We rent automation cells by the month to small manufacturers, who move them often and teach them with beginners. We need a floor-standing six-axis industrial robot arm for handling work that survives this.

1. Payload: 15 kg on the tool flange, its centre of mass up to 100 mm ahead of the flange and 50 mm off its axis.
2. Reach: at least 1,100 mm from the swivel axis to the wrist centre. Swivel: at least 140° each way.
3. Speeds, each axis alone, from the floor up: 140, 120, 140, 300, 300 and 450°/s. Repeatability: ±0.1 mm.
4. Tool flange to ISO 9409-1-40-4-M6. Include a vacuum pick-up tool for flat parts of 1.5 kg, fed with air at 6 bar.
5. It runs from our existing control cabinets: 200 V three-phase servo power, 24 V switched by the stop circuit, and 24 V that is always on. Their two cables end in plugs of MIL-DTL-5015 shell sizes 36 and 28.
6. It comes on its own floor plate, at most 700 x 700 mm, for M16 floor anchors. The body is at most 700 mm wide, to pass workshop doors. Robot and plate together weigh at most 250 kg, for our tail lifts.
7. A base axis that runs into its end stop at full speed may cost a cheap part, but no housing.
8. One fitter changes a damaged wrist within an hour. Any axis can be freed by hand without servo power.
9. Indoor use, 5 to 40 °C, with dust and oil mist, two shifts a day.
10. We take 300 a year and aim to pay €25,000 each, without cabinet.
11. The maker is a machine builder. It can't grind or hone gear flanks, and no single mould or die may cost more than €20,000.

The designer's answer:

**What the arm must hold**

1. *Load cases.* At the wrist, the payload's centre lies 276 mm ahead of the bend axis and 50 mm aside. That makes 15 x 9.81 x 0.28 = 41 N m on roll or bend, and 7.4 N m on the flange axis. I estimate the moving groups at 16 kg for the wrist with its shafts, 21 kg for the elbow housing with forearm and wrist motors, and 13 kg for the lower arm. Stretched out, all of it puts about 445 N m on the shoulder.

2. *Lengths.* The shoulder stands 160 mm ahead of the swivel axis and 590 mm above the plate. The lower arm is 500 mm long. The forearm's line passes 130 mm from the elbow and is 690 mm long to the wrist centre. With the elbow opened to its 120° limit, the wrist is 1,096 mm from the shoulder, so 1,256 mm from the swivel axis.

**Keeping the elbow's motor off the elbow**

3. *A parallel link.* A motor and reducer at the elbow would be simpler. They weigh 13.3 kg and, with the arm stretched out, add 13.3 x 9.81 x 0.44 = 57 N m, which brings the shoulder to about 500 N m against a reducer rated at 412. So both motors sit on the shoulder axis, one in each of two columns. The left one turns a 170 mm crank, and a 500 mm rod leads to an equal tail on the elbow housing. The link hands the forearm's moment to motor 3. Axis 2 then carries 52 kg x 9.81 x 0.5 m = 255 N m plus the arm's own weight, about 290 in all. Axis 3 holds about 210 N m. The width over both motors is 628 mm.

4. *The link's worst place.* The crank comes within 27° of dead centre, where its lever is 170 x sin 27° = 77 mm. The elbow's peak of 800 N m then puts 10.4 kN in the rod. The roller bearing at each end holds 22 kN static.

5. *Tying the columns together.* A spherical roller bearing between crank and lower arm takes the link's force 3.5 mm from the rod's plane. A screwed retainer clamps its outer ring, so the two slim columns also share side loads.

**Drives**

6. *Base axes.* One type of 1.5 kW motor, 4.8 N m, serves all three, which keeps the price and the spares down.
   - Swivel: a 25/95 gear pair and a 32.5:1 cycloidal reducer, 123.5:1 in all. The motor gives 593 N m before losses; the drive is rated at 470. With about 70 kg m² stretched out, that reaches 140°/s in 0.4 s.
   - Shoulder and elbow: 141:1 cycloidal reducers, 412 N m. Holding 290 N m takes 2.1 N m from the motor.

   All three reducers have their own main bearings.

7. *Wrist motors behind the elbow.* Three 400 W motors at the wrist would need cables across the roll axis and add 7.8 x 9.81 x 0.69 = 53 N m at the elbow. Behind it, they balance part of the forearm. Three nested shafts carry their drives forward. Roll and bend have 80:1 strain wave reducers of 63 N m, the flange a 50:1 unit of 16 N m.

8. *Gears that need no grinder.* The three wheels lie in a stack on 63 mm centres, with 56/70, 61/65 and 66/60 teeth, module 1. These counts let each motor's pinion slide past the wheels behind its own with at least 0.5 mm to spare. Pitch speeds are 12 to 15 m/s, so quench distortion would be heard and felt. These gears are finish-hobbed last, in 42CrMo4 that is already quenched and tempered. The slower swivel and wrist side gears are case-hardened, with ground bores.

**Built to be run into**

9. *End stops.* The swivel's stop is a 22 mm mild steel pin. Peak torque puts 1,225 / 0.196 = 6.3 kN on it, about 330 N m at its root, where it becomes fully plastic at 417. In a crash it bends, takes up some 180 J over 25°, and is replaced. The shoulder meets two 25 mm alloy pins in polyurethane sleeves: 1,290 N m puts 10.9 kN and about 95 MPa on one. Rubber buffers catch the elbow before dead centre.

10. *A wrist that comes off.* Six M5 screws and a dowel hold it ahead of the forearm's nose, where a key reaches them from outside.

**Twelve cables through a turning base**

11. Each motor has one power and one encoder cable, unbroken from base socket to motor plug. They rise through a fixed central tube and lie in one loop inside the swivel body's drum. At least 0.45 m takes 160° of twist, about 360° a metre, so torsion cables are needed. The wrist motors' six run through the lower arm and pass close by the elbow axis. No motor cable crosses axes 4 to 6.

12. Seven buttons on the connector box free the brakes from the always-on 24 V: one enables, and one belongs to each axis. Both must be pressed, and the arm slung first.

**Making 300 a year**

- Arm, forearm and housings: sand-cast A356. Dies would break the tooling limit, and steel boxes of equal wall would weigh nearly three times as much. Castings need draft, core openings and bosses for machined faces.
- Base: grey iron, as weight low down does no harm. Crank: ductile iron, for the pressure under its pins.
- Pins, shafts, hubs, caps: turned. Boxes and brackets: laser-cut and bent.
- Floor plate: flame-cut, 568 x 622 x 25 mm.
- Bought: motors, reducers, mitre gears, bearings, seals, connectors, and the valve block, cups and fittings of the pick-up tool.

**Assembly and service**

1. Join turntable, swivel reducer and swivel body. Set them on the base and screw from below. Fit the central tube and bolt the base to its plate.
2. Fit the connector box, motor 1 and the dome.
3. Join crank, rod and lower arm on the bench. Slide them between the columns, then fit stops, reducers and motors from outside.
4. Build forearm and wrist on the bench, shimming each mitre pair. Add elbow housing and wrist motors.
5. Hoist this into the fork, push the elbow pin through, and preload its taper bearings by shims.
6. Pin the rod to the tail. Take the dome and the connector box's lid off again, draw in the cables by their slim crimped ends, close both, and fit the tool.
7. Grease every gear room through its inlet with the outlet open. Line up the gauge holes and store the zeros.

**Check against the brief**

Two changes asked for below, the stronger swivel stop with its longer slot and the brake board's circuit, are not yet in the model that follows. They hold up its release.

- Payload: met for holding, with 290 of 412, 210 of 412, 41 of 63 and 7.4 of 16 N m. The wrist's own weight has the remaining 22 N m on bend, enough for all its 16 kg at 140 mm. The group masses are estimates, and the torque for starts and stops has to be worked out.
- Reach: met, 1,256 mm for 1,100. Swivel: met, 160° each way for 140°.
- Speeds: met for each axis alone. The base motors need up to 3,290 of 4,500 rpm, bend and flange up to 4,320 of 5,000. Roll needs 5,000 rpm, exactly its motor's limit; the motor's maker must say whether it bears overshoot. When shoulder and elbow move together, motor 3 limits the forearm to 191°/s against the floor.
- Repeatability: to be tested. Play in the swivel's gears alone gives about 0.09 mm in all at full reach.
- Flange: met, with four M6 on a 40 mm circle, a 25 mm recess and a 6 mm dowel hole. Cabinet connections: met in shell size; the contact layout, motors and encoders must be matched to the cabinets.
- Pick-up tool: met for dry parts carried level. A full swivel start at full reach pulls at least 1.5 x 2.44 / 0.4 x 1.26 = 11.5 N sideways on a part that weighs 15 N. Two 20 mm cups would hold 32 N at 0.6 bar; at a friction of 0.5 that leaves (32 - 15) x 0.5 = 8.5 N sideways, and the part could fly off. So the tool has two 40 mm cups. They are 38.5 mm wide inside the lip and hold 2 x 1,164 x 0.06 = 140 N, which leaves (140 - 15) x 0.5 = 62 N. They need a free surface of about 66 x 88 mm on the part, and their grip on oily, tilted parts has to be tested, emergency stops included. The valves need a 24 V line besides the cabinet's two cables. Question to the buyer: may it come as a third cable? Its hoses follow only about half a turn of roll and flange, so the cabinet must limit both axes.
- Plate, anchors and width: met, with 568 x 622 mm, four 18 mm anchor holes and 628 mm, where 700 mm is allowed each way.
- Mass: not shown, as the estimate of 215 to 230 kg comes close to the limit of 250. Add up the pieces' masses, and weigh the first unit.
- Stops at full speed: not met on the swivel, to be tested on the others once the crash loads on their castings are worked out. Stretched out with full payload, the arm brings 70 x 2.44² / 2 = 208 J and the motor's rotor some 25 J, more than the swivel pin's 180 J. The pin would have to bend by 32°, but meets the end of its slot in the base at about 29°. A motor that still pushes at its peak leaves only 417 - 330 = 87 N m of the pin's strength to stop the arm, and the pin folds over. It must become a stronger pin in a stronger boss, with the slot lengthened at both ends for its bend; how far the base's ring can spare the metal, and what load its iron bears, has to be worked out.
- Wrist change in an hour: to be tested. A new wrist needs its shim packs set; a way to do that beforehand has to be found.
- Freeing an axis: to be tested. The brakes can open while the cabinet supplies its always-on 24 V, but the brake board's circuit isn't drawn yet, and each reducer must still turn by hand.
- Dust, oil mist, 5 to 40 °C and two shifts: to be tested. Gear rooms have lip seals, O-rings or sealant. The life of reducers, bearings and cables has to be calculated.
- Price: not costed; a priced parts list must show it. Sand castings, two motor types, and gears without flank grinding serve it.
- Maker's limits: met for the gears, as none made here has ground flanks. The casting patterns are not costed; each needs a quote to hold against €20,000.

design.py (build123d, millimetres) builds the pieces and their assembly, and ends with product, the parts list, where each made piece names the folder of its shop programs. Its other words: bodies: what moves as one, the first standing still; joins: how the copies of a body hold; joints: a tree, each at 0 in the pose drawn; loops: pins that close a linkage; couples: gears, screws, belts and cables; cables: drawn only; order: each copy with the way it comes from, and how far; show: about six seconds of the product at work; stands: false if it is held, hung or bolted down; mounted: what a wall, door or bench holds; yearly: how many are made in a year; spec: the ratings, loads, sizes and flows of such a product; drives: what moves each axis; tools: tool points with their payload. Part 1 of 6:

FILE: design.py
"""Six-axis handling robot with a parallel link, 15 kg payload."""

import functools
import math
from bisect import bisect
from itertools import accumulate
from typing import NamedTuple

from build123d import *


class Holes(NamedTuple):
    """A pattern of holes. Each place is a mouth, with z pointing out of the metal."""

    places: list
    d: float
    depth: float
    kind: str = "through"  # through, blind, pointed (blind, with the drill's point), flat (blind), reamed, slot (along the place's x), tapped (blind) or tapped through
    sink: tuple = (0, 0)  # counterbore: diameter, depth
    countersink: float = 0


class Seat(NamedTuple):
    """A bore that is machined in a casting, along z of a place. One with a lead-in is a fit."""

    at: Location
    d: float
    mouth: float
    floor: float
    cored: float = 0  # the hole as cast
    lead: float = 0.5


class Turned(NamedTuple):
    """A round piece along z. Steps are (diameter, up to z); a cone is (diameter, diameter at its end, up to z)."""

    start: float
    outside: list
    inside: list = ()
    edge: float = 0.5  # chamfer on every outer corner
    grooves: list = ()  # diameter, from z, to z
    crown: float = 0  # its last step, a cone, bulges with this radius


class Bent(NamedTuple):
    """A bent sheet: its outside corners (x, z), turning left, with an inside radius of one thickness."""

    corners: list
    thickness: float
    y: tuple
    holes: list


class Gear(NamedTuple):
    module: float
    teeth: int
    z: tuple  # the face, from and to

    @property
    def tip(self):
        return self.module * (self.teeth + 2)


class Plug(NamedTuple):
    """A keyed angle plug with a coupling nut: z runs out of its socket's mouth, and its cable leaves along x."""

    thread: float
    d: float
    rise: float  # from the mouth to the cable
    leg: float
    cable: float


class Motor(NamedTuple):
    """An AC servo motor: the mounting face is z = 0, the shaft points to -z, the sockets to -y."""

    flange: float
    plate: float
    pilot: float
    circle: float
    screw: float
    body: float
    length: float
    cap: tuple  # encoder cap: diameter, length
    shaft: tuple  # diameter, length
    key: tuple  # width, length, depth in the shaft
    tap: tuple  # the thread in the shaft's end, and its depth
    plugs: tuple  # power, encoder
    cap_corner: float = 0  # a square cap has its corners cut off by this much; 0 is a round one


class Wave(NamedTuple):
    """A hollow strain wave unit: its flange seats on z = 0 and its output looks up."""

    flange: tuple  # diameter, thickness, bolt circle
    body: float
    depth: float
    output: tuple  # diameter, face, bolt circle
    shaft: tuple  # diameter, bore
    input: tuple  # diameter, face, bolt circle
    screw: float
    ratio: int


class Socket(NamedTuple):
    """A circular socket with a square flange, to the shell sizes of MIL-DTL-5015."""

    d: float
    flange: float
    square: float  # between its screws
    pins: list  # rings of contacts: count, radius, diameter
    y: float  # its place across the connector box


def spaced(count, first=0):
    return [first + 360 * k / count for k in range(count)]


def circle_of(diameter, angles, z=0, down=False, on=Location()):
    """Places on a bolt circle at height z, looking up or down."""
    return [on * Rot(0, 0, a) * Pos(diameter / 2, 0, z) * Rot(180 * down, 0, 0) for a in angles]


def way(angle):
    """A direction in the arm's plane, so many degrees up from straight ahead."""
    return Vector(0, math.cos(math.radians(angle)), math.sin(math.radians(angle)))


def sideways(side):
    """Turns z toward the right (1) or the left (-1)."""
    return Rot(0, 90 * side, 0)


def on_rim(radius, angle, z):
    """A place on a round face about z, looking outward."""
    return Rot(0, 0, angle) * Pos(radius, 0, z) * sideways(1)


def zero_marks(*places):
    """Each axis has a gauge hole in both its links; the two stand in line at its zero"""
    return Holes(places, 3, 4, "pointed")


# ---------------------------------------------------------------- shop standards
PITCH = {3: 0.5, 4: 0.7, 5: 0.8, 6: 1, 8: 1.25, 10: 1.5, 12: 1.75, 16: 2}
CLEAR = {3: 3.4, 4: 4.5, 5: 5.5, 6: 6.6, 8: 9, 10: 11, 16: 18}
HEAD = {3: (5.5, 2.5), 4: (7, 3), 5: (8.5, 4), 6: (10, 5), 8: (13, 6), 10: (16, 8), 16: (24, 14)}  # ISO 4762 head and key
DRAFT = 1.5
BLEND, CAST_EDGE = 3, 6  # the inside corners of a casting, and the edges of the swivel body
SLIP = 0.04  # a pilot is this much under its bore
WIDE_SLIP = 0.18  # and this much on a diameter over 120
SNUG = 0.012  # a bearing's seat, k5 or N6; half of it on 10 mm and under
TIGHT = 0.04  # a pressed seat is this much over its bore
DRIVE_FIT = 0.08  # and this much where the wrist hub sits on the outer tube
BACKLASH = 0.08
SLOT_PLAY = (1, 0.02)  # a dowel that only clocks a part slides into a slot, this much longer and wider, that points at the pilot or at the other dowel
EDGE_BREAK = 0.4  # milled edges that a hand meets are broken by this much; small sheet pieces are tumbled before their coat
CLINCH = {3: (4.2, 6.3, 1.5), 4: (5.4, 7.9, 2)}  # a self-clinching nut's hole, body and height
GREASE_PLUG, HOLE_PLUG = (6, 6), 10
RING_TERMINALS = {4: (0.8, 11), 8: (1.6, 22)}  # by screw: thickness, and the end of the barrel
LINING, LINING_GAP = 3, 2  # the foam in the lid of a box, and the gap that it closes
# Screws are class 12.9 and go in with thread locker, which also seals them. Flat joints of gear rooms that have no O-ring get flange sealant.
FLIP, TO_RIGHT, TO_LEFT = Rot(180, 0, 0), Rot(-90, 0, 0), Rot(90, 0, 0)  # they turn z to -z, +y and -y
UP = (Align.CENTER, Align.CENTER, Align.MIN)

# ---------------------------------------------------------------- axes and pose
SHOULDER_AHEAD, SHOULDER_HEIGHT = 160, 590
ARM_LENGTH = 500
CRANK_LENGTH = 170
ELBOW_OFFSET = 130
FOREARM_LENGTH = 690
TAIL_DROOP = 33  # the tail points this far below the forearm's line
SWIVEL_ANGLE = -36
ARM_ANGLE = 186  # up from straight ahead
FOREARM_ANGLE = 32
BEND_ANGLE = -120
ELBOW_OPENING = FOREARM_ANGLE + 180 - ARM_ANGLE  # between the lower arm and the forearm
CRANK_ANGLE = FOREARM_ANGLE + 180 + TAIL_DROOP

# ---------------------------------------------------------------- bought units
MAIN_PLUG, WRIST_PLUG, ENCODER_PLUG, PLUG_NUT = Plug(23, 27, 21, 38, 10), Plug(17, 21, 18, 32, 8), Plug(17, 21, 18, 32, 6.5), 7  # M23 and M17 servo connectors
MAIN_MOTOR = Motor(130, 12, 110, 145, 8, 128, 106, (92, 44), (19, 40), (6, 25, 3.5), (6, 16), (MAIN_PLUG, ENCODER_PLUG))
WRIST_MOTOR = Motor(80, 8, 70, 90, 6, 74, 124, (64, 34), (14, 35), (5, 16, 3), (5, 12), (WRIST_PLUG, ENCODER_PLUG), 14)
PILOT_HEIGHT, KEY_START = 3, 7
PILOT_CORD, PILOT_RECESS = 1.5, (4.4, 1.15)  # the O-ring round a motor's pilot; its recess is this much wider, and so deep
MOTOR_SOCKET = 12  # the two sockets stand this far out of the cap
WAVE_25 = Wave((115, 9, 102), 90, 27.5, (76, 21, 57), (35, 29), (42, -33.5, 35.5), 4, 80)
WAVE_17 = Wave((84, 7, 74), 64, 28.5, (54, 20, 40), (24, 19), (32, -35.5, 25.5), 3, 50)
WAVE_RECESS = 1.5  # the output enters its link this far
SWIVEL_RATIO, SHOULDER_RATIO = 32.5, 141
BEARINGS = {"608": (8, 22, 7), "6000": (10, 26, 8), "6005": (25, 47, 12), "22205": (25, 52, 23), "6800": (10, 19, 5), "6805": (25, 37, 7), "6909": (45, 68, 12), "32006": (30, 55, 17), "NUP204": (20, 47, 14)}
TUBE_SEAL, LINK_SEAL, ELBOW_SEAL, NOSE_SEAL, END_CAP = (50, 62, 7), (30, 40, 4), (38, 55, 7), (50, 68, 8), (0, 26, 4)
LARGE_MITRE = dict(module=1.5, teeth=28, face=7, back=32, hub=34, bore=25, seat=22, eye=20, screw=(4, 28))
MITRE_SCREW = 4  # the length of the set screw in a mitre gear's hub
SMALL_MITRE = dict(module=1, teeth=24, face=4.5, back=19, hub=16, bore=8, seat=12, eye=8, screw=(3, 16.5))
BASE_DOWEL, LINK_DOWEL, DOWEL, SMALL_DOWEL = (10, 24), (8, 16), (6, 14), (4, 12)
SHOULDER_SHIM, ELBOW_PRELOAD_SHIM, TUBE_SHIM, SHAFT_SHIM, CARTRIDGE_SHIM = (42, 52, 1), (20, 28, 1), (37, 47, 1), (10, 16, 1), (36, 45, 0.5)  # DIN 988 rings; each is a pack that is made up at assembly in steps of 0.1

# ---------------------------------------------------------------- harness and stops
LEAST_BEND = 3.2  # diameters, where a cable lies still
RISERS = {  # by axis, where its power cable and its encoder cable lie in the cable tube
    1: ((0, 10), (3.5, 0.5)), 2: ((11, 10), (17.5, 0.5)), 3: ((-11, 10), (-17.5, 0.5)),
    4: ((-8.5, -8), (10.5, 0.5)), 5: ((0, -8), (-3.5, 0.5)), 6: ((8.5, -8), (-10.5, 0.5)),
}
PLUGS = {axis: (MAIN_MOTOR if axis < 4 else WRIST_MOTOR).plugs for axis in RISERS}
PLUG_TURNS = {1: -20, 4: 40, 5: 40}  # the plugs look toward their motor's flange; these are turned by so much toward the right
CABLE_D = {axis: [plug.cable for plug in pair] for axis, pair in PLUGS.items()}
WRIST_BUNDLE = {4: ((-1, 0), (1, 0)), 5: ((-0.5, 0.87), (0.5, 0.87)), 6: ((-0.5, -0.87), (0.5, -0.87))}  # the wrist's six cables lie in a ring
CLIP_BORE, CLIP_WIDTH, CLIP_WALL, CLIP_TAB, CLIP_RING = 25, 15, 3, 24, 8.2  # the P-clips that hold that ring, and its radius in them
CLIP_FOOT = Pos(-CLIP_BORE / 2 - CLIP_WALL, CLIP_TAB, 0) * sideways(1)  # a clip's screw, from a place whose z runs with the cables
STOP_D, STOP_SEAT, STOP_FREE, STOP_BOSS = 22, 40, 59, 23
STOP_BLOCK = Turned(-STOP_SEAT, [(STOP_D - SLIP, STOP_FREE)], edge=1)
STOP_BUFFER, STOP_SCREW = (STOP_D - 0.5, 28, 13), (6, 10)
STOP_CLAMP = Pos(STOP_BOSS, 0, -10) * sideways(1)  # its set screw
# The shoulder's two stops are short solid pins in thick buffers. Peak torque and weight, 1290 N m, put 11 kN and 100 MPa on one; its buffer takes up the 60 J of full speed.
SHOULDER_STOP_D, SHOULDER_STOP_FREE, SHOULDER_BUFFER_D = 25, 24, 45
SHOULDER_STOP = Turned(-60, [(SHOULDER_STOP_D - SLIP, SHOULDER_STOP_FREE)], edge=1)
SHOULDER_BUFFER = (SHOULDER_STOP_D - 0.5, SHOULDER_BUFFER_D, SHOULDER_STOP_FREE - 2)

# ---------------------------------------------------------------- floor plate and base (z = 0 on the plate)
PLATE_THICKNESS, PLATE_HALF_WIDTH, PLATE_REAR, PLATE_FRONT = 25, 284, -316, 306
PLATE_CORNER = (96, 74)  # the front corners are cut off
PLATE_EDGE = 1.5  # a chamfer takes the flame-cut edge off its top
BASE_DRUM, BASE_BORE, BASE_HEIGHT = 177, 170, 121
RING_RADIUS, RING_THICKNESS, RING_LIP = 232, 10, 20
FOOT_CENTRE, FOOT_RADIUS, FOOT_HEIGHT, FOOT_RIB = 240, 66, 27, 10
FOOT_POCKET = (14, 44)  # depth and half width, under each foot
FOOT_BOLT = (202, 153)
BASE_FLOOR = (38, 50)
BASE_BOSS = (84, 34, 53)  # radius, from, to
CARRIER_SEAT, CARRIER_D, CARRIER_CIRCLE = 50, 150, 116
DUCT_HALF_WIDTH, DUCT_Z, DUCT_END, DUCT_WALL = 88, (8, 113), -320, 6
DUCT_SCREWS = [(x, z) for x in (-72, 72) for z in (26, 95)]
DUCT_NOTCH = (60, 50)  # where the harness dives under the floor
CABLE_TUBE_D, CABLE_TUBE_CIRCLE, TUBE_FLANGE = TUBE_SEAL[0], 66, (80, 5)
TUBE_FACE = BASE_BOSS[1] + TUBE_FLANGE[1]
RING_CIRCLE, BASE_LUG = 416, (202, 36, 34)  # the lug: reach, width, height
SWIVEL_STOP, STOP_SLOT = Pos(196, 0, 76), (30, 74, 10)  # the slot in the ring lets it bend: width, length and corner radius
DOWEL_PLACES = [Pos(side * 190, 0, 0) for side in (-1, 1)]
EARTH_STUD = Pos(-272, -230, PLATE_THICKNESS) * Rot(0, 0, -80)
BOLT_PLACES = [Pos(i * FOOT_BOLT[0], j * FOOT_BOLT[1], 0) for i in (-1, 1) for j in (-1, 1)]
SPARE_PLACES = [Pos(i * FOOT_BOLT[1], j * FOOT_BOLT[0], 0) for i in (-1, 1) for j in (-1, 1)]
ANCHOR_PLACES = [Pos(i * 247, y, PLATE_THICKNESS) for i in (-1, 1) for y in (-262, 215)]
JACK_PLACES = [Pos(i * 169, j * 263, PLATE_THICKNESS) for i in (-1, 1) for j in (-1, 1)]
PLATE_HOLES = [
    Holes([Pos(0, 0, PLATE_THICKNESS) * p for p in BOLT_PLACES], 16, PLATE_THICKNESS, "tapped through"),
    Holes(ANCHOR_PLACES, CLEAR[16], PLATE_THICKNESS, countersink=CLEAR[16] + 1),
    Holes([EARTH_STUD], 8, PLATE_THICKNESS, "tapped through"),
    Holes([Pos(0, 0, PLATE_THICKNESS) * p for p in DOWEL_PLACES], BASE_DOWEL[0], PLATE_THICKNESS, "reamed"),
    Holes(JACK_PLACES, CLEAR[16], PLATE_THICKNESS, countersink=32),
]
FOOT_HOLES = Holes([Pos(0, 0, FOOT_HEIGHT) * p for p in BOLT_PLACES], CLEAR[16], FOOT_HEIGHT, sink=(30, 2))
SPARE_HOLES = Holes([Pos(0, 0, FOOT_HEIGHT) * p for p in SPARE_PLACES], CLEAR[16], FOOT_HEIGHT, countersink=CLEAR[16] + 1)
CARRIER_HOLES = Holes(circle_of(CARRIER_CIRCLE, spaced(8, 22.5), BASE_BOSS[1], True), CLEAR[10], CARRIER_SEAT - BASE_BOSS[1])
TUBE_TAPS = Holes(circle_of(CABLE_TUBE_CIRCLE, spaced(4, 45), TUBE_FACE, True), 4, CARRIER_SEAT - TUBE_FACE, "tapped through")
BASE_DOWEL_HOLE, BASE_DOWEL_SLOT = (Holes([p * FLIP], BASE_DOWEL[0], 13, kind) for p, kind in zip(DOWEL_PLACES, ("reamed", "slot")))
RING_TAPS_AT = circle_of(RING_CIRCLE, spaced(12)[1:], BASE_HEIGHT)
STOP_TAPS = Holes(RING_TAPS_AT, 6, BASE_HEIGHT - DUCT_Z[1] + DUCT_WALL, "tapped through")
RIM_TAP = Holes([on_rim(RING_RADIUS, 204, BASE_HEIGHT - 5)], 6, 10, "tapped")
BASE_STOP_HOLE = Holes([SWIVEL_STOP], STOP_D, STOP_SEAT, "reamed")
BASE_STOP_TAP = Holes([SWIVEL_STOP * STOP_CLAMP], STOP_SCREW[0], STOP_BOSS - STOP_D / 2 + 0.5, "tapped through")
BASE_MARK = zero_marks(on_rim(RING_RADIUS, 90, BASE_HEIGHT - 5))
DUCT_TAPS = Holes([Pos(x, DUCT_END, z) * Rot(90, 0, 0) for x, z in DUCT_SCREWS], 5, 10, "tapped")
BASE_SEATS = {
    "carrier recess": [Seat(Location(), CARRIER_D + SLIP, BASE_BOSS[2], CARRIER_SEAT, CABLE_TUBE_D - 6)],
    "cable tube seat": [Seat(Location(), CABLE_TUBE_D, CARRIER_SEAT, TUBE_FACE - 1, CABLE_TUBE_D - 6)],
    "cable tube's recess": [Seat(Location(), TUBE_FLANGE[0] + 1, BASE_BOSS[1], TUBE_FACE, CABLE_TUBE_D - 6, 0)],
    "turntable's clearance": [Seat(Location(), 2 * BASE_BORE + 5, BASE_HEIGHT, BASE_HEIGHT - 9, 2 * BASE_BORE, 0)],
}
TUBE_SLEEVE = (45, 42, 15)  # diameter, bore, length
TUBE_GRIP = (TUBE_SLEEVE[0] + 1.5, 9, TUBE_SLEEVE[2] + 1 - TUBE_FLANGE[1])  # the harness's last hold on the base: outside, length and start
CABLE_TUBE = Turned(-TUBE_FLANGE[1], [(TUBE_FLANGE[0], 0), (CABLE_TUBE_D - SLIP, 113)], [(TUBE_SLEEVE[0], 113)], 0.8)
CABLE_TUBE_HOLES = Holes(circle_of(CABLE_TUBE_CIRCLE, spaced(4, 45), CABLE_TUBE.start, True), CLEAR[4], TUBE_FLANGE[1])

# ---------------------------------------------------------------- connector box (x runs back from the duct, y across)
SHEET = 2
BOX_LENGTH, BOX_LIP = 125, 16
BOX_Z = (DUCT_Z[0] + 2, DUCT_Z[1] - SHEET - LINING_GAP)
BOX_HALF = DUCT_HALF_WIDTH - SHEET
BOARD = (70, 130, 1.6)
BOARD_SCREWS = [(i * 30, j * 60) for i in (-1, 1) for j in (-1, 1)]
STANDOFF = (5.5, 10)  # across flats, height
POWER_SOCKET = Socket(57, 63.5, 49.2, [(10, 19.5, 3.6), (12, 11, 1.6), (4, 4.5, 1.6)], -30)  # shell 36
SIGNAL_SOCKET = Socket(44.5, 50.8, 39.7, [(18, 16, 1.6), (12, 11, 1.6), (6, 5.5, 1.6), (1, 0, 1.6)], 36)  # shell 28, so that neither plug fits the other's socket
SOCKETS, SOCKET_Z, SOCKET_FLANGE, SOCKET_ENDS, SOCKET_NECK = (POWER_SOCKET, SIGNAL_SOCKET), 52, 3, (-14, 22), 6  # behind the flange the shell is thinner by the neck
BUTTON, BUTTON_NUT = (12, 14, 18), (14, 3)  # thread, head and depth; across flats and height
BUTTON_HOLES = Holes([Pos(BOX_LENGTH, y, z) * sideways(1) for y, z in [*[(20 * k - 50, 95) for k in range(6)], (72, 60)]], BUTTON[0] + 0.2, SHEET)  # one for each brake, and one that enables them
WINDOW, WINDOW_SPREAD = Pos(SHEET, 0, 60) * Location(Plane.YZ), 1.25  # the harness leaves here, through a grip
BOX_GRIP = (56, 62, 4)  # hole, flange and its thickness
LID_SCREWS = [(x, y) for x in (BOX_LIP - 6, BOX_LENGTH - BOX_LIP + 6) for y in (-60, 60)]
SOCKET_PLACES = [Pos(BOX_LENGTH, socket.y, SOCKET_Z) * sideways(1) for socket in SOCKETS]
SOCKET_HOLES = [Holes([Pos(i * socket.square / 2, j * socket.square / 2, SOCKET_FLANGE) for i in (-1, 1) for j in (-1, 1)], CLEAR[4], SOCKET_FLANGE) for socket in SOCKETS]
BOARD_HOLES = Holes([Pos(x, y, BOARD[2]) for x, y in BOARD_SCREWS], 3.2, BOARD[2])
CELL_HOLDER = (-26, 45)  # its plus pin
HEADERS = {"supply": (22, -56), "brakes": (26, -43), "buttons": (-27, -42), "backup": (19, 26)}  # their first pins
HOLDER_HOLES = Holes([Pos(*CELL_HOLDER, BOARD[2]) * Pos(x, y, 0) for x, y in ((2.75, 6), (49.23, -6))], 2.64, BOARD[2])
BOX_FIXING = Holes([Pos(SHEET, x, z) * sideways(1) for x, z in DUCT_SCREWS], CLEAR[5], SHEET)
BOX_STANDOFFS = Holes([Pos(BOX_LENGTH / 2 + x, y, BOX_Z[0]) * FLIP for x, y in BOARD_SCREWS], CLEAR[3], SHEET)
BOX_EARTH = Pos(BOX_LENGTH / 2, 9 - BOX_HALF, BOX_Z[0] + SHEET)
BOX_NUTS = Holes([*[at * p * Pos(0, 0, -SOCKET_FLANGE) for at, holes in zip(SOCKET_PLACES, SOCKET_HOLES) for p in holes.places], *[Pos(x, y, BOX_Z[1]) for x, y in LID_SCREWS], BOX_EARTH], CLINCH[4][0], SHEET)
BOX_ACCESS = Holes([Pos(BOX_LENGTH, x, z) * sideways(1) for x, z in DUCT_SCREWS], HOLE_PLUG, SHEET)  # a driver reaches the fixing screws
BOX_TRAY = Bent([(BOX_LIP, BOX_Z[1]), (0, BOX_Z[1]), (0, BOX_Z[0]), (BOX_LENGTH, BOX_Z[0]), (BOX_LENGTH, BOX_Z[1]), (BOX_LENGTH - BOX_LIP, BOX_Z[1])], SHEET, (LINING_GAP - BOX_HALF, BOX_HALF - LINING_GAP), [
    BOX_FIXING,
    BOX_STANDOFFS,
    Holes([WINDOW], BOX_GRIP[0], SHEET),
    BOX_ACCESS,
    *[Holes([at], socket.d - SOCKET_NECK + 1, SHEET) for at, socket in zip(SOCKET_PLACES, SOCKETS)],
    BUTTON_HOLES,
    BOX_NUTS,
])
LID_HOLES = Holes([Pos(y, -x, DUCT_Z[1]) for x, y in LID_SCREWS], CLEAR[4], SHEET)
BOX_LID = Bent([(DUCT_HALF_WIDTH, BOX_Z[0]), (DUCT_HALF_WIDTH, DUCT_Z[1]), (-DUCT_HALF_WIDTH, DUCT_Z[1]), (-DUCT_HALF_WIDTH, BOX_Z[0])], SHEET, (-BOX_LENGTH, -1), [LID_HOLES])

# ---------------------------------------------------------------- axis 1, all of it
CASE_BODY, CASE_FLANGE, CASE_CIRCLE = 182, 226, 204
CASE_Z = (55, 96, 112, 116)  # underside, flange from and to, top
SWIVEL_INPUT = (72, 54, 119, 63)  # diameter, bore, end face, bolt circle
CENTRE_GEAR = Gear(1.5, 95, (117, 131))
SWIVEL_PINION = Gear(1.5, 25, (25, 40))  # down from the motor's face
SWIVEL_CENTRES = CENTRE_GEAR.module * (CENTRE_GEAR.teeth + SWIVEL_PINION.teeth) / 2
CENTRE_GEAR_BLANK = Turned(CENTRE_GEAR.z[0], [(CENTRE_GEAR.tip, CENTRE_GEAR.z[1])], [(SWIVEL_INPUT[0] + SLIP, SWIVEL_INPUT[2]), (SWIVEL_INPUT[1], CENTRE_GEAR.z[1])])
CENTRE_GEAR_HOLES = Holes(circle_of(SWIVEL_INPUT[3], spaced(6), CENTRE_GEAR.z[1]), CLEAR[4], CENTRE_GEAR.z[1] - SWIVEL_INPUT[2])
TABLE_RADIUS, TABLE_PLAY, TABLE_TOP = 168, 0.3, 126
GEAR_ROOM = (152, 138)  # diameter, ceiling
TABLE_HUMP = (87, 149)  # radius, top
MOTOR_1_FACE, MOTOR_1_RING, MOTOR_1_WELL, PINION_HOLE = 158, 63, (94, 130), (46, 116.5)
MOTOR_1_AT = Pos(0, SWIVEL_CENTRES, MOTOR_1_FACE)
TABLE_CIRCLE, TABLE_ANGLES = 310, (0, 40, 140, 180, 235, 305)
TABLE_HOLES = Holes(circle_of(TABLE_CIRCLE, TABLE_ANGLES, CASE_Z[2], True), CLEAR[10], TABLE_TOP - CASE_Z[2])
CASE_HOLES = Holes(circle_of(CASE_CIRCLE, spaced(6), CASE_Z[1], True), CLEAR[10], CASE_Z[2] - CASE_Z[1])
CARRIER_TAPS = Holes(circle_of(CARRIER_CIRCLE, spaced(8, 22.5), CARRIER_SEAT, True), 10, 17, "blind")
INPUT_TAPS = Holes(circle_of(SWIVEL_INPUT[3], spaced(6), SWIVEL_INPUT[2]), 4, 10, "blind")
CASE_TAPS = Holes(circle_of(CASE_CIRCLE, spaced(6), CASE_Z[2], True), 10, 17, "tapped")
MOTOR_1_TAPS = Holes(circle_of(MAIN_MOTOR.circle, spaced(4, 45), on=MOTOR_1_AT), 8, 16, "tapped")
TABLE_DOWEL_ANGLE = 270
TABLE_DOWEL_HOLE = Holes(circle_of(TABLE_CIRCLE, [TABLE_DOWEL_ANGLE], CASE_Z[2], True), LINK_DOWEL[0], TABLE_TOP - CASE_Z[2], "reamed")
# Grease is pumped in low in the reducer's case and comes out on top of the gear room. Both tubes end on the outside of the drum: the lower in a nipple, the upper in a plain plug, which is taken out first
GREASE_ANGLE, GREASE_CONNECTOR = 160, 16
OUTLET_THREAD = Holes([Pos(0, 0, 14)], GREASE_PLUG[0], 8)
CASE_INLET = Holes([on_rim(CASE_BODY / 2, GREASE_ANGLE, 76)], 6, 10.5)
TABLE_OUTLET = Holes(circle_of(116, [190], TABLE_HUMP[1]), 6, TABLE_HUMP[1] - GEAR_ROOM[1], "tapped through")
TABLE_PASSAGE = Holes(circle_of(260, [GREASE_ANGLE], TABLE_TOP), 10, TABLE_TOP - CASE_Z[2])
# The harness rises from the cable tube and lies in one loop round the back of the drum, to its grip in a bracket on the turntable
LOOP_RADIUS, LOOP = 60, [(0, 0, 234), (109, 0, 234), (135, -87, 222)]  # its corners
HARNESS_AT, HARNESS_GRIP = Pos(-24, -86, TABLE_HUMP[1]) * Rot(0, 0, -75), Pos(0, 0, 41) * Location(Plane.YZ)
HARNESS_FOOT = Holes([Pos(-38, y, SHEET) for y in (-12, 28)], CLEAR[5], SHEET)
HARNESS_BRACKET = Bent([(-50, 0), (0, 0), (0, 80)], SHEET, (-40, 40), [HARNESS_FOOT, Holes([HARNESS_GRIP], BOX_GRIP[0], SHEET)])
HARNESS_TAPS = Holes([HARNESS_AT * p * Pos(0, 0, -SHEET) for p in HARNESS_FOOT.places], 5, TABLE_HUMP[1] - GEAR_ROOM[1], "tapped through")
TABLE_LAND = 163  # the swivel body sits outside this radius, and on a pad at each screw
TABLE_SEATS = {
    "reducer seat": [Seat(Location(), CASE_BODY + WIDE_SLIP, CASE_Z[2], PINION_HOLE[1], GEAR_ROOM[0] - 2)],
    "seal seat": [Seat(Location(), TUBE_SEAL[1], GEAR_ROOM[1], GEAR_ROOM[1] + TUBE_SEAL[2])],
    "tube clearance": [Seat(Location(), CABLE_TUBE_D + 4, MOTOR_1_FACE, GEAR_ROOM[1] + TUBE_SEAL[2] - 1, lead=0)],
    "O-ring's recess": [Seat(MOTOR_1_AT, MAIN_MOTOR.pilot + PILOT_RECESS[0], 0, -PILOT_RECESS[1], MOTOR_1_WELL[0] - 8, 0)],
    "motor pilot": [Seat(MOTOR_1_AT, MAIN_MOTOR.pilot + SLIP, -PILOT_RECESS[1], -PILOT_HEIGHT - 1, MOTOR_1_WELL[0] - 8, 0.3)],
    "pinion clearance": [Seat(Pos(0, SWIVEL_CENTRES, 0), PINION_HOLE[0], GEAR_ROOM[1] + 4, PINION_HOLE[1], lead=0)],
}

# ---------------------------------------------------------------- swivel body
DRUM_RADIUS, DRUM_WALL, DRUM_BOTTOM, DRUM_RIM = 180, 7, 123, 164
DECK, POD_INNER, POD_TOP = 267, 87, 322
POD_SLOPE = ((138, POD_TOP), (184, 226))  # the drum's sides lean in to the columns
SCOOP = ((-145, DECK), (-170, 222), (-205, 200))
NAME_BLOCK_BOTTOM = 137
COLUMN_X = (122, 147)
COLUMN_OUTLINE = [(-38, 262), (92, 565), (226, 565), (196, 300), (128, 262)]
COLUMN_POCKET, COLUMN_POCKET_DEPTH = [(30, 342), (104, 488), (190, 488), (172, 342)], 11
COLUMN_RIB = ((-34, 258), (70, 510), 16, 170)  # foot, top, thickness, how far out the foot stands
HEAD_FLATS, HEAD_X, HEAD_STEP = 172, (80, 150), 100
LUG = (34, 90, 23, 14, (118, 149))  # ahead of and above the shoulder, radius, eye, from x, to x
POD_BOSS = (112, -62, 17, 338)  # x, y, radius, top
DOG = (201, 30, 124, 176)  # outer radius, width, from, to
HATCH = (138, 236, 42, 20)  # width, length, middle, corner radius
COVER_SCREWS = [Pos(i * x, y, DECK) for i in (-1, 1) for x, y in ((70, -72), (78, 126))]
SHOULDER_AT = Pos(0, SHOULDER_AHEAD, SHOULDER_HEIGHT)
TABLE_TAPS = Holes(circle_of(TABLE_CIRCLE, TABLE_ANGLES, TABLE_TOP, True), 10, 19, "tapped")
DRUM_DOWEL_HOLE = Holes(circle_of(TABLE_CIRCLE, [TABLE_DOWEL_ANGLE], TABLE_TOP, True), LINK_DOWEL[0], 9, "reamed")
GREASE_TAPS = Holes([on_rim(DRUM_RADIUS, GREASE_ANGLE, z) for z in (186, 236)], 10, DRUM_WALL + 0.5, "tapped through")  # inlet and outlet
NAME_BLOCK_TAP = Holes([Pos(-POD_INNER, -178, 183) * sideways(-1)], 5, DRUM_WALL, "tapped through")
SHOULDER_RANGE, OVERRUN = (-10, 190), 4  # the lower arm meets its stops this far past its range
SHOULDER_STOP_RADIUS, SHOULDER_STOP_ANGLES = 118, (224, 304)  # their bosses are cast onto the right head and its column
SHOULDER_STOPS = [SHOULDER_AT * Pos(HEAD_X[0], 0, 0) * Rot(angle - 90, 0, 0) * Pos(0, 0, SHOULDER_STOP_RADIUS) * sideways(-1) for angle in SHOULDER_STOP_ANGLES]
SHOULDER_STOP_MOUTH = COLUMN_X[1] + 6  # a spot face clears the rib
SHOULDER_STOP_HOLES = Holes([stop * Pos(0, 0, HEAD_X[0] - SHOULDER_STOP_MOUTH) * FLIP for stop in SHOULDER_STOPS], SHOULDER_STOP_D, SHOULDER_STOP_MOUTH - HEAD_X[0], "reamed", (28, 8))
SHOULDER_STOP_TAPS = Holes([stop * STOP_CLAMP for stop in SHOULDER_STOPS], STOP_SCREW[0], STOP_BOSS - SHOULDER_STOP_D / 2 + 0.5, "tapped through")
SWIVEL_MARKS = zero_marks(on_rim(DRUM_RADIUS + 0.2, 90, DRUM_BOTTOM + 9), *[SHOULDER_AT * Pos(side * (HEAD_X[0] + 7), HEAD_FLATS / 2 + 1, 0) * TO_RIGHT for side in (-1, 1)])
COVER_TAPS = Holes(COVER_SCREWS, 4, DRUM_WALL, "tapped through")
EYE_TAPS = Holes([Pos(i * POD_BOSS[0], POD_BOSS[1], POD_BOSS[3]) for i in (-1, 1)], 10, 14, "tapped")
DOME_RADIUS, DOME_HEIGHT, COVER_WALL, COVER_FLANGE = 85, 72, 4, 4
COVER_HOLES = Holes([Pos(0, 0, COVER_FLANGE - DECK) * p for p in COVER_SCREWS], CLEAR[4], COVER_FLANGE)
HOOD = (146, 166, 70, 22)  # width, front, height, edge radius
# Ten cables leave through a split entry frame that is screwed to the deck. The dome has a notch for it, open below, and lifts off with every cable in place
ENTRY, ENTRY_PLAY, ENTRY_AT = (94, 18, 58), 0.5, Pos(0, 165, DECK)  # width, depth, height
ENTRY_PORTS = {2: ((29, 17), (29, 29)), 3: ((-29, 17), (-29, 29)), 4: ((-27, 48), (27, 48)), 5: ((-17, 48), (17, 48)), 6: ((-7, 48), (7, 48))}  # x and z, by axis
ENTRY_HOLES = Holes([Pos(side * 41, 3, ENTRY[2]) for side in (-1, 1)], CLEAR[4], ENTRY[2], sink=(7.5, ENTRY[2] - 18))
ENTRY_TAPS = Holes([ENTRY_AT * p * Pos(0, 0, -ENTRY[2]) for p in ENTRY_HOLES.places], 4, DRUM_WALL, "tapped through")

# ---------------------------------------------------------------- axes 2 and 3 (z outward from the middle plane)
OUTPUT_D, OUTPUT_Z, OUTPUT_CIRCLE = 118, (74, 132), 84
REDUCER_BODY, REDUCER_FLANGE, REDUCER_CIRCLE, REDUCER_SEAT = 133, 159, 146, 116
SHAFT_END = 124  # the input gear is drawn onto the end of the motor's shaft by a screw
INPUT_GEAR = Turned(96, [(22, 118), (32, 160)], [(0, SHAFT_END), (MAIN_MOTOR.shaft[0] + SLIP / 2, 160)])
DRAW_HOLE = Holes([Pos(0, 0, INPUT_GEAR.start) * FLIP], CLEAR[6], SHAFT_END - INPUT_GEAR.start, sink=(11, 7))
REDUCER_ANGLES, OUTPUT_ANGLES = spaced(16, 11.25), spaced(9)  # their screws
LINK_FACE = 77  # the arm and the crank reach out to here, round the output
MOTOR_FACE, MOTOR_PLATE_D = SHAFT_END + MAIN_MOTOR.shaft[1], 168
O_RING = (REDUCER_BODY, 2, 123)  # bore, cord, place: on the reducer's case, inside the screws
COLLAR_GAP = 0.5  # the plate's collar stands clear of the head, so that its screws clamp only the reducer's flange
MOTOR_PLATE = Turned(REDUCER_SEAT, [(REDUCER_FLANGE - WIDE_SLIP, HEAD_X[1] + COLLAR_GAP), (MOTOR_PLATE_D, MOTOR_FACE)],
                     [(REDUCER_BODY + SLIP, 152), (MAIN_MOTOR.pilot + SLIP, MOTOR_FACE - PILOT_RECESS[1]), (MAIN_MOTOR.pilot + PILOT_RECESS[0], MOTOR_FACE)], 0.3, [(O_RING[0] + 3, O_RING[2] - 1.25, O_RING[2] + 1.25)])
PLATE_SCREW_HOLES = Holes(circle_of(REDUCER_CIRCLE, REDUCER_ANGLES, MOTOR_FACE), CLEAR[6], MOTOR_FACE - REDUCER_SEAT, sink=(11, 7))
PLATE_MOTOR_TAPS = Holes(circle_of(MAIN_MOTOR.circle, spaced(4, 45), MOTOR_FACE), 8, 15, "tapped")
PLATE_PLUGS = Holes([Pos(side * MOTOR_PLATE_D / 2, 0, 156) * sideways(side) for side in (-1, 1)], GREASE_PLUG[0], GREASE_PLUG[1] + 2, "tapped")  # fill and vent
GREASE_WAYS = Holes(PLATE_PLUGS.places, 5, (MOTOR_PLATE_D - MAIN_MOTOR.pilot) / 2 + 0.5)
OUTPUT_HOLES = Holes(circle_of(OUTPUT_CIRCLE, OUTPUT_ANGLES, OUTPUT_Z[1]), CLEAR[10], OUTPUT_Z[1] - OUTPUT_Z[0])
OUTPUT_DOWEL = circle_of(OUTPUT_CIRCLE, [OUTPUT_ANGLES[1] / 2], OUTPUT_Z[0])[0]  # it is pressed into the reducer's output
HEAD_TAPS = Holes([p for s in (-1, 1) for p in circle_of(REDUCER_CIRCLE, REDUCER_ANGLES, HEAD_STEP, on=SHOULDER_AT * sideways(s))], 6, 15, "tapped")
LUG_EYES = Holes([SHOULDER_AT * Pos(s * LUG[4][1], LUG[0], LUG[1] + 6) * sideways(s) for s in (-1, 1)], LUG[3], LUG[4][1] - LUG[4][0])
SWIVEL_SEATS = {
    "turntable recess": [Seat(Location(), 2 * TABLE_RADIUS, DRUM_BOTTOM, TABLE_TOP, TABLE_CIRCLE - 26)],
    "reducer seat": [Seat(SHOULDER_AT * sideways(s), REDUCER_FLANGE, HEAD_X[1], HEAD_STEP, REDUCER_BODY - 5, 1) for s in (-1, 1)],
    "reducer clearance": [Seat(SHOULDER_AT * sideways(s), REDUCER_BODY + 1, HEAD_STEP, HEAD_X[0] - 1, REDUCER_BODY - 5, 0) for s in (-1, 1)],
}

# lower arm: x toward the elbow, y along the shoulder's axis
ARM_ROWS = [(-64, -49, 70, -38, 63, 4, 0), (20, -49, 70, -38, 63, 4, 0), (140, -45, 60, -38, 58, 4, 0), (250, -48, 54, -38, 52, 4, 0),
            (340, -74, 74, -30, 47, 4.5, 0), (410, -83, 83, -34, 44, 5, 0), (490, -83, 83, -38, 42, 5, 0), (541, -83, 83, -38, 42, 5, 0)]
ARM_ROOM = [(-40, -28, 48, -28, 40, 3, 0), (20, -28, 48, -30, 54, 3.5, 0), (80, -38, 54, -31, 53, 4, 0), (140, -38, 53, -31, 51, 4, 0), (250, -41, 47, -31, 45, 4, 0), (353, -66, 66, -23.5, 39, 4.5, 0)]
ARM_WINDOW, ARM_WINDOW_AT = 44, (10, 0)  # the core runs out through both ends, and the harness comes in at the shoulder's
SIDE_WINDOW, SIDE_PAD = Pos(235, 0, 0) * Rot(0, 0, 90) * Location(Plane.YZ), (29, 60)  # it leaves through the right wall; the radius and the face of the rim there
ARM_GRIP = (ARM_WINDOW + 1.5, 9, 11)  # a rubber grip in both these windows: outside, length and the radius of its holes
ARM_GRIPS = [Pos(-50, *ARM_WINDOW_AT) * Location(Plane.YZ), SIDE_WINDOW * Pos(0, 0, SIDE_PAD[1] - ARM_GRIP[1] - 1)]
# The harness passes the elbow outside the right prong and close by its axis, between a clip on the arm and one on the elbow housing.
CLIP_FACE, CLIP_PILLAR = 103, (13, 20, 10)  # the elbow housing's side; on the arm a pillar reaches as far from a rib: across flats, height, stud
CLIP_PAD, PILLAR_THREAD = CLIP_FACE - CLIP_PILLAR[1], Holes([Pos(0, 0, CLIP_PILLAR[1])], 6, 12)
CLIP_LANE = CLIP_FACE - CLIP_FOOT.position.X
ARM_CLIP, CLIP_RIB = Pos(300, CLIP_LANE, 0) * Location(Plane.YZ), (20, -8, 36)  # the rib's width, from z, to z
ARM_CLIP_TAP = Holes([ARM_CLIP * CLIP_FOOT * Pos(0, 0, -CLIP_PILLAR[1])], 6, CLIP_PILLAR[2] + 2, "tapped")
ARM_FLANGE = (68, 48)  # radius, inner face
HORN_RADIUS, HORN_Y = 136, (51, 76.5)  # a sector on the flange, whose two edges meet the shoulder's stops
BUFFER_ANGLE = math.degrees(math.asin(SHOULDER_BUFFER_D / 2 / SHOULDER_STOP_RADIUS))
HORN_ANGLES = (SHOULDER_RANGE[1] + OVERRUN + BUFFER_ANGLE - SHOULDER_STOP_ANGLES[0], SHOULDER_RANGE[0] + 360 - OVERRUN - BUFFER_ANGLE - SHOULDER_STOP_ANGLES[1])
FORK_GAP, FORK_ROOT, FORK_FACE, FORK_PAD = 59, ARM_LENGTH - 135, 86, 35
# The crank's pin runs in a spherical roller bearing in the lower arm, close by the plane of the link, and takes the link's whole force.
# A retainer clamps the outer ring against a shim pack and a shoulder, so the bearing ties the two columns together and they share the arm's side force
PIN_FACE, PIN_PAD, PIN_BOSS, PIN_DEPTH = 46, 48, 33, 25
PIN_BEARING_Z, PIN_SHOULDER = 26, 46  # the bearing's inner face, and the bore of the shoulder behind it
PIN_BEARING_END = PIN_BEARING_Z + BEARINGS["22205"][2]
RETAINER_FACE, RETAINER_ANGLES = 52, spaced(3, 60)  # its screws go in through three of the crank's threads, before the reducer is fitted
RETAINER = Turned(PIN_FACE, [(2 * PIN_PAD, RETAINER_FACE)], [(BEARINGS["22205"][1] + 0.2, PIN_BEARING_END), (PIN_SHOULDER, RETAINER_FACE)])
RETAINER_HOLES = Holes(circle_of(OUTPUT_CIRCLE, RETAINER_ANGLES, RETAINER_FACE), CLEAR[4], RETAINER_FACE - PIN_FACE, sink=(7.5, 4))
RETAINER_TAPS = Holes(circle_of(OUTPUT_CIRCLE, RETAINER_ANGLES, PIN_FACE, on=TO_LEFT), 4, 9, "tapped")
ARM_TAPS = Holes(circle_of(OUTPUT_CIRCLE, OUTPUT_ANGLES, OUTPUT_Z[0], on=TO_RIGHT), 10, 19, "tapped")
ARM_DOWEL_SLOT = Holes([TO_RIGHT * OUTPUT_DOWEL], LINK_DOWEL[0], LINK_DOWEL[1] / 2 + 1, "slot")
ARM_MARK = zero_marks(Pos(0, OUTPUT_Z[0] - 4, ARM_FLANGE[0]))  # zero is upright
# Two buffers catch the elbow just past its range, long before the link's dead centre: one meets the forearm, the other the tail's boss
FOREARM_BUFFER, TAIL_BUFFER, BUFFER_STUD = (40, 40), (30, 8), 10
BUFFER_TAPS = Holes([Pos(335, 0, 53), Pos(346, 0, -30.1) * FLIP], 8, 14, "tapped through")
ELBOW_PIN_D, ELBOW_FLANGE, ELBOW_CIRCLE, LUG_HALF = ELBOW_SEAL[0], 66, 52, 56
# One pin runs right through the elbow, and a cap is drawn onto each of its ends. The caps preload the taper bearings, whose thrust stays in the pin, and tie the prongs together
ELBOW_SHIM = 0.5  # it is chosen to fill the gap under a cap's flange, so that the prongs stay unbent; it is in halves, so that the cap stays in
ELBOW_SHOULDER = LUG_HALF - ELBOW_SEAL[2] - 1
FORK_TAPS = Holes([p for turn in (TO_RIGHT, TO_LEFT) for p in circle_of(ELBOW_CIRCLE, spaced(6), FORK_FACE, on=Pos(ARM_LENGTH, 0, 0) * turn)], 6, 14, "tapped")
ARM_SEATS = {
    "output recess": [Seat(TO_RIGHT, OUTPUT_D + SLIP, LINK_FACE, OUTPUT_Z[0])],
    "retainer's recess": [Seat(TO_LEFT, 2 * PIN_PAD + 4, RETAINER_FACE, PIN_FACE, lead=0)],
    "shoulder bearing seat": [Seat(TO_LEFT, BEARINGS["22205"][1], PIN_FACE, PIN_BEARING_Z - SHOULDER_SHIM[2])],
    "shoulder pin's clearance": [Seat(TO_LEFT, PIN_SHOULDER, PIN_BEARING_Z - SHOULDER_SHIM[2], PIN_FACE - PIN_DEPTH, lead=0)],
    "elbow pin seat": [Seat(Pos(ARM_LENGTH, 0, 0) * side, ELBOW_PIN_D, FORK_FACE, FORK_GAP - 2) for side in (TO_RIGHT, TO_LEFT)],
    "clip's pad": [Seat(Pos(ARM_CLIP.position.X, 0, sum(CLIP_RIB[1:]) / 2) * TO_RIGHT, 54, CLIP_PAD + 3, CLIP_PAD, lead=0)],
}
CRANK_INNER = 54
PIN_CLIP = (23.9, 1.2, 3.4)  # DIN 471: groove, thickness, width
PIN_SEAT, PIN_HEAD = 52, (58, OUTPUT_Z[0] - 3)  # the pin is pressed into the crank, and its head lies under the reducer's output
SHOULDER_PIN = Turned(PIN_BEARING_Z - 3.5, [(25 + SNUG, PIN_BEARING_END), (31, CRANK_INNER), (PIN_SEAT + 1.5 * TIGHT, PIN_HEAD[1]), (PIN_HEAD[0], OUTPUT_Z[0] - 0.3)], edge=0.3,
                      grooves=[(PIN_CLIP[0], PIN_BEARING_Z - PIN_CLIP[1] - 0.1, PIN_BEARING_Z)])
ELBOW_BEARING_Z, CAP_FLOOR, CAP_TOP = ELBOW_SHOULDER - BEARINGS["32006"][2], FORK_FACE - 6, FORK_FACE + 8
ELBOW_PIN_END = CAP_FLOOR - ELBOW_PRELOAD_SHIM[2]  # the shims on its ends set the preload
ELBOW_PIN = Turned(-ELBOW_PIN_END, [(30 - SNUG, ELBOW_PIN_END)], edge=0.8)
ELBOW_PIN_TAPS = Holes([end * Pos(0, 0, ELBOW_PIN_END) for end in (Location(), FLIP)], 8, 20, "tapped")
ELBOW_CAP = Turned(ELBOW_SHOULDER, [(ELBOW_PIN_D - SLIP, FORK_FACE + ELBOW_SHIM), (ELBOW_FLANGE, CAP_TOP)], [(30, CAP_FLOOR), (CLEAR[8], CAP_TOP - 8), (14, CAP_TOP)])
ELBOW_CAP_HOLES = Holes(circle_of(ELBOW_CIRCLE, spaced(6), CAP_TOP), CLEAR[6], 8 - ELBOW_SHIM)
SHIM_HOLES = Holes(circle_of(ELBOW_CIRCLE, spaced(6, 30)[:3], ELBOW_SHIM), CLEAR[6], ELBOW_SHIM)

# crank, link rod and their pins (for a pin, z = 0 on the boss that carries it)
CRANK_HUB, CRANK_BOSS, CRANK_BOSS_END, CRANK_WEB = 70, 31, 91, (57, 73)

CRANK_TAPS = Holes(circle_of(OUTPUT_CIRCLE, OUTPUT_ANGLES, OUTPUT_Z[0]), 10, OUTPUT_Z[0] - CRANK_INNER, "tapped through")
CRANK_DOWEL_SLOT = Holes([OUTPUT_DOWEL], LINK_DOWEL[0], LINK_DOWEL[1] / 2 + 1, "slot")
CRANK_MARK = zero_marks(on_rim(CRANK_HUB, 180 + TAIL_DROOP, OUTPUT_Z[0] - 4))  # zero is with the forearm level
EYE_RADIUS, EYE_HALF, EYE_GAP, EYE_SHOULDER, EYE_CIRCLE = 35, 12, 1, 4, 58
ROD_X = EYE_GAP + EYE_HALF - CRANK_INNER
ROD_ROWS = [(24, -23, 23, -10, 10, 4, 0), (110, -18, 18, -10, 10, 4, 0), (390, -18, 18, -10, 10, 4, 0), (ARM_LENGTH - 24, -23, 23, -10, 10, 4, 0)]
ROD_EYES = [Location(), Pos(ARM_LENGTH, 0, 0) * FLIP]  # the caps lie on opposite sides
ROD_TAPS = Holes([p for eye in ROD_EYES for p in circle_of(EYE_CIRCLE, spaced(4, 45), EYE_HALF, on=eye)], 5, 13, "tapped")
LINK_SEAT = 28
CRANK_SCREW_HOLE = Holes([Pos(CRANK_LENGTH, 0, CRANK_BOSS_END)], CLEAR[10], CRANK_BOSS_END - CRANK_INNER - LINK_SEAT)
CRANK_SEATS = {
    "output recess": [Seat(Location(), OUTPUT_D + SLIP, LINK_FACE, OUTPUT_Z[0], 40)],
    "pin head's recess": [Seat(Location(), PIN_HEAD[0] + 1, OUTPUT_Z[0], PIN_HEAD[1], 40, 0)],
    "shoulder pin seat": [Seat(Location(), PIN_SEAT, PIN_HEAD[1], CRANK_INNER - 1, 40)],
    "link pin seat": [Seat(Pos(CRANK_LENGTH, 0, 0), 20, CRANK_INNER, CRANK_INNER + LINK_SEAT)],
}
ROD_SEATS = {
    "bearing seat": [Seat(eye, BEARINGS["NUP204"][1], EYE_HALF, EYE_SHOULDER - EYE_HALF, 35) for eye in ROD_EYES],
    "seal seat": [Seat(eye, LINK_SEAL[1], -EYE_HALF, EYE_SHOULDER - EYE_HALF + 0.5, 35, 0.3) for eye in ROD_EYES],
}
LINK_BEARING_Z = (EYE_GAP + EYE_SHOULDER, EYE_GAP + EYE_SHOULDER + BEARINGS["NUP204"][2])
LINK_PIN = Turned(1 - LINK_SEAT, [(20 - SLIP / 2, LINK_BEARING_Z[1]), (26, LINK_BEARING_Z[1] + 4)])
LINK_PIN_TAP = Holes([Pos(0, 0, LINK_PIN.start) * FLIP], 10, 18, "tapped")
CAP_FACE = EYE_GAP + 2 * EYE_HALF
LINK_CAP = Turned(LINK_BEARING_Z[1], [(47 - SLIP, CAP_FACE), (68, CAP_FACE + 5)], [(40, CAP_FACE), (0, CAP_FACE + 5)])
LINK_CAP_HOLES = Holes(circle_of(EYE_CIRCLE, spaced(4, 45), CAP_FACE + 5), CLEAR[5], 5)

# ---------------------------------------------------------------- elbow housing and forearm (z along the forearm, y downward)
GEARBOX_REAR, GEARBOX_WAIST, GEARBOX_FRONT, GEARBOX_BACK, GEARBOX_WALL = -40, 12, 110, 16, 6
REAR_OUTLINE = [(0, -108), (44, -106), (CLIP_FACE, -16), (CLIP_FACE, 58), (88, 71), (0, 74)]  # the right half
FRONT_OUTLINE = [(0, -77), (32, -76), (76, -32), (76, 32), (32, 76), (0, 77)]
GEARBOX_BORE, FOREARM_CIRCLE = 122, 136
ELBOW_AT = Pos(0, ELBOW_OFFSET, 0)
TAIL_LINE = ELBOW_AT * Rot(TAIL_DROOP - 180, 0, 0)  # z runs from the elbow to the tail's pin
TAIL_AT = TAIL_LINE * Pos(0, 0, CRANK_LENGTH)
LUG_RADIUS, TAIL_RADIUS, TAIL_WEB = 39, 35, 12
WEB_TOE = (72, GEARBOX_FRONT - 4)  # the lug's web reaches from the gearbox's back to its front ring, which take the elbow's torque off the thin floor
TAIL_X = (ROD_X + EYE_HALF + EYE_GAP, 33)
TAIL_PIN = LINK_PIN._replace(start=TAIL_X[0] - TAIL_X[1] + 1)  # it runs right through its boss
TAIL_PIN_TAP = LINK_PIN_TAP._replace(places=[Pos(0, 0, TAIL_PIN.start) * FLIP])
TAIL_PIN_HOLE = Holes([TAIL_AT * Pos(TAIL_X[0], 0, 0) * sideways(-1)], BEARINGS["NUP204"][0], TAIL_X[1] - TAIL_X[0], "reamed")
TAIL_WASHER = (56, 4)
TAIL_WASHER_HOLE = Holes([Pos(0, 0, TAIL_WASHER[1])], CLEAR[10], TAIL_WASHER[1])
TAIL_LOCK_TAP = Holes([TAIL_AT * Pos(0, 0, TAIL_RADIUS + 1)], 6, TAIL_RADIUS + 1.5 - TAIL_PIN_HOLE.d / 2, "tapped through")
CLIP_AT = Pos(CLIP_LANE, 45, GEARBOX_REAR + GEARBOX_BACK / 2) * Rot(140, 0, 0) * Pos(0, -CLIP_TAB, 0)  # the cables pass it backward and upward
CLIP_TAP = Holes([CLIP_AT * CLIP_FOOT], 6, 10, "tapped")
JUNCTION_PAD = (30, 124, 18, 46)  # off and along the tail's line, radius, face
JUNCTION_AT = TAIL_LINE * Pos(JUNCTION_PAD[3], JUNCTION_PAD[0], JUNCTION_PAD[1])
JUNCTION_SCREWS = (-8, 8)
TOP_PAD = (22, 4, 62, -110)  # half width, from z, to z, face
WRIST_CENTRES = 63
MOTOR_ANGLES = {4: 157, 5: 23, 6: 270}
MOTOR_PLACES = {axis: Rot(0, 0, a) * Pos(WRIST_CENTRES, 0, GEARBOX_REAR) * Rot(0, 0, -a) * FLIP for axis, a in MOTOR_ANGLES.items()}
WRIST_MOTOR_TAPS = Holes([p for at in MOTOR_PLACES.values() for p in circle_of(WRIST_MOTOR.circle, spaced(4, 45), on=at)], 6, 10, "tapped")
FOREARM_TAPS = Holes(circle_of(FOREARM_CIRCLE, spaced(8, 22.5), GEARBOX_FRONT), 6, 15, "tapped")
JUNCTION_TAPS = Holes([JUNCTION_AT * Pos(0, y, 0) * sideways(1) for y in JUNCTION_SCREWS], 5, 10, "tapped")
VALVE_SCREWS = [(0, 30), (0, 54)]
VALVE_TAPS = Holes([Pos(x, TOP_PAD[3], z) * TO_LEFT for x, z in VALVE_SCREWS], 6, 10, "tapped")
GEARBOX_NIPPLE = Holes([Pos(0, 0, GEARBOX_REAR) * Pos(0, 52, 0) * FLIP], 6, GEARBOX_BACK, "tapped through")
GEARBOX_PLUG = Holes([Pos(REAR_OUTLINE[2][0], 20, -8) * sideways(1)], GREASE_PLUG[0], GEARBOX_WALL + 0.5, "tapped through")  # the old grease leaves here
GEARBOX_DOWEL_HOLE = Holes(circle_of(FOREARM_CIRCLE, [0], GEARBOX_FRONT), DOWEL[0], DOWEL[1] / 2, "reamed")
REAR_BEARING_Z = -35
ELBOW_CORE = BEARINGS["32006"][1] - 7
LUG_PLUGS = Holes([ELBOW_AT * Pos(side * 20, LUG_RADIUS + 1, 0) * TO_RIGHT for side in (-1, 1)], GREASE_PLUG[0], LUG_RADIUS + 1.5 - ELBOW_CORE / 2, "tapped through")  # fill and vent
ELBOW_SEATS = {
    "forearm seat": [Seat(Location(), GEARBOX_BORE, GEARBOX_FRONT, GEARBOX_FRONT - 19, GEARBOX_BORE - 6, 1)],
    "O-ring's recess": [Seat(place, WRIST_MOTOR.pilot + PILOT_RECESS[0], 0, -PILOT_RECESS[1], WRIST_MOTOR.pilot - 6, 0) for place in MOTOR_PLACES.values()],
    "motor pilot": [Seat(place, WRIST_MOTOR.pilot + SLIP, -PILOT_RECESS[1], -GEARBOX_BACK - 1, WRIST_MOTOR.pilot - 6, 0.3) for place in MOTOR_PLACES.values()],
    "rear bearing seat": [Seat(Location(), BEARINGS["6000"][1] - SNUG, GEARBOX_REAR, REAR_BEARING_Z + BEARINGS["6000"][2])],
    "rear bearing shoulder": [Seat(Location(), 22, REAR_BEARING_Z + BEARINGS["6000"][2], GEARBOX_REAR + GEARBOX_BACK + 1, lead=0)],
    "elbow bearing seat": [Seat(ELBOW_AT * sideways(s), BEARINGS["32006"][1] - SNUG, LUG_HALF, ELBOW_BEARING_Z, ELBOW_CORE) for s in (-1, 1)],
}

# the stack of three wheels and their pinions
# They reach 12 to 15 m/s, so their flanks must be true: they are finish-hobbed last, in bar that is already quenched and tempered to 30 HRC. A motor's peak torque puts 450 MPa on a flank that bears 700.
WHEELS = {4: Gear(1, 70, (5, 15)), 5: Gear(1, 65, (-7, 2)), 6: Gear(1, 60, (-21, -11))}
PINIONS = {axis: Gear(w.module, round(2 * WRIST_CENTRES / w.module) - w.teeth, tuple(z - GEARBOX_REAR for z in w.z)) for axis, w in WHEELS.items()}
PINIONS[1] = SWIVEL_PINION
PINION_MOTORS = {1: MAIN_MOTOR, 4: WRIST_MOTOR, 5: WRIST_MOTOR, 6: WRIST_MOTOR}
PINION_BLANKS = {axis: Turned(PILOT_HEIGHT + 1, [(PINION_MOTORS[axis].shaft[0] + 13, g.z[0]), (g.tip, g.z[1])], [(PINION_MOTORS[axis].shaft[0] + SLIP / 2, g.z[1])]) for axis, g in PINIONS.items()}
SET_SCREW_Z, SET_SCREW = 11, (5, 6)
END_SCREWS, END_WASHER = {4: 30, 5: 16}, (5.3, 18, 1.5)  # these two pinions reach past their shafts, and are drawn onto the shoulder: the screws' lengths; the washer
WHEEL_KEY = (3, 6, 1.8)  # the other two wheels slide onto their shafts, over a key and against circlips
WHEEL_SHAFTS = {5: 25, 6: 10}
SHAFT_CLIPS = {5: (23.9, 1.2, 3.4), 6: (9.6, 1, 2.2)}  # DIN 471: groove, thickness, width
CLIP_STARTS = {5: (WHEELS[5].z[0] - SHAFT_CLIPS[5][1], WHEELS[5].z[1] + 0.1), 6: (WHEELS[6].z[0] - SHAFT_SHIM[2] - SHAFT_CLIPS[6][1],)}
CLIP_GROOVES = {axis: [(groove, z - 0.1, z + thickness) for z in CLIP_STARTS[axis]] for axis, (groove, thickness, _) in SHAFT_CLIPS.items()}
WHEEL_KEY_SEATS = {axis: on_rim(d / 2 - WHEEL_KEY[2], 0, sum(WHEELS[axis].z) / 2) for axis, d in WHEEL_SHAFTS.items()}
ROLL_SEAT = 48
ROLL_INPUT, ROLL_OUTPUT = ROLL_SEAT + WAVE_25.input[1], ROLL_SEAT + WAVE_25.output[1]
WHEEL_BLANKS = {
    4: Turned(WHEELS[4].z[0], [(WHEELS[4].tip, WHEELS[4].z[1]), (50, ROLL_INPUT + 2.5)], [(28, ROLL_INPUT), (WAVE_25.input[0] + SLIP, ROLL_INPUT + 2.5)]),
    **{axis: Turned(WHEELS[axis].z[0], [(WHEELS[axis].tip, WHEELS[axis].z[1])], [(d, WHEELS[axis].z[1])], 0.3) for axis, d in WHEEL_SHAFTS.items()},
}
ROLL_WHEEL_HOLES = Holes(circle_of(WAVE_25.input[2], spaced(6), WHEELS[4].z[0], True), CLEAR[3], ROLL_INPUT - WHEELS[4].z[0], sink=(6, 3.5))

SLEEVE_END = ROLL_SEAT + WAVE_25.flange[1]
FOREARM_FLANGE = (150, GEARBOX_FRONT + 12)
NOSE = (78, 557, 586)  # diameter, bearing shoulder, end
FOREARM_SKIN = [(120, FOREARM_FLANGE[1] + 6), (112, 215), (104, 232), (82, 252), (70, 520), (NOSE[0], 538)]  # diameter, z
FOREARM_CORE = [(86, 84), (104, 100), (109, 125), (102, 213), (71, 249), (60, 520)]
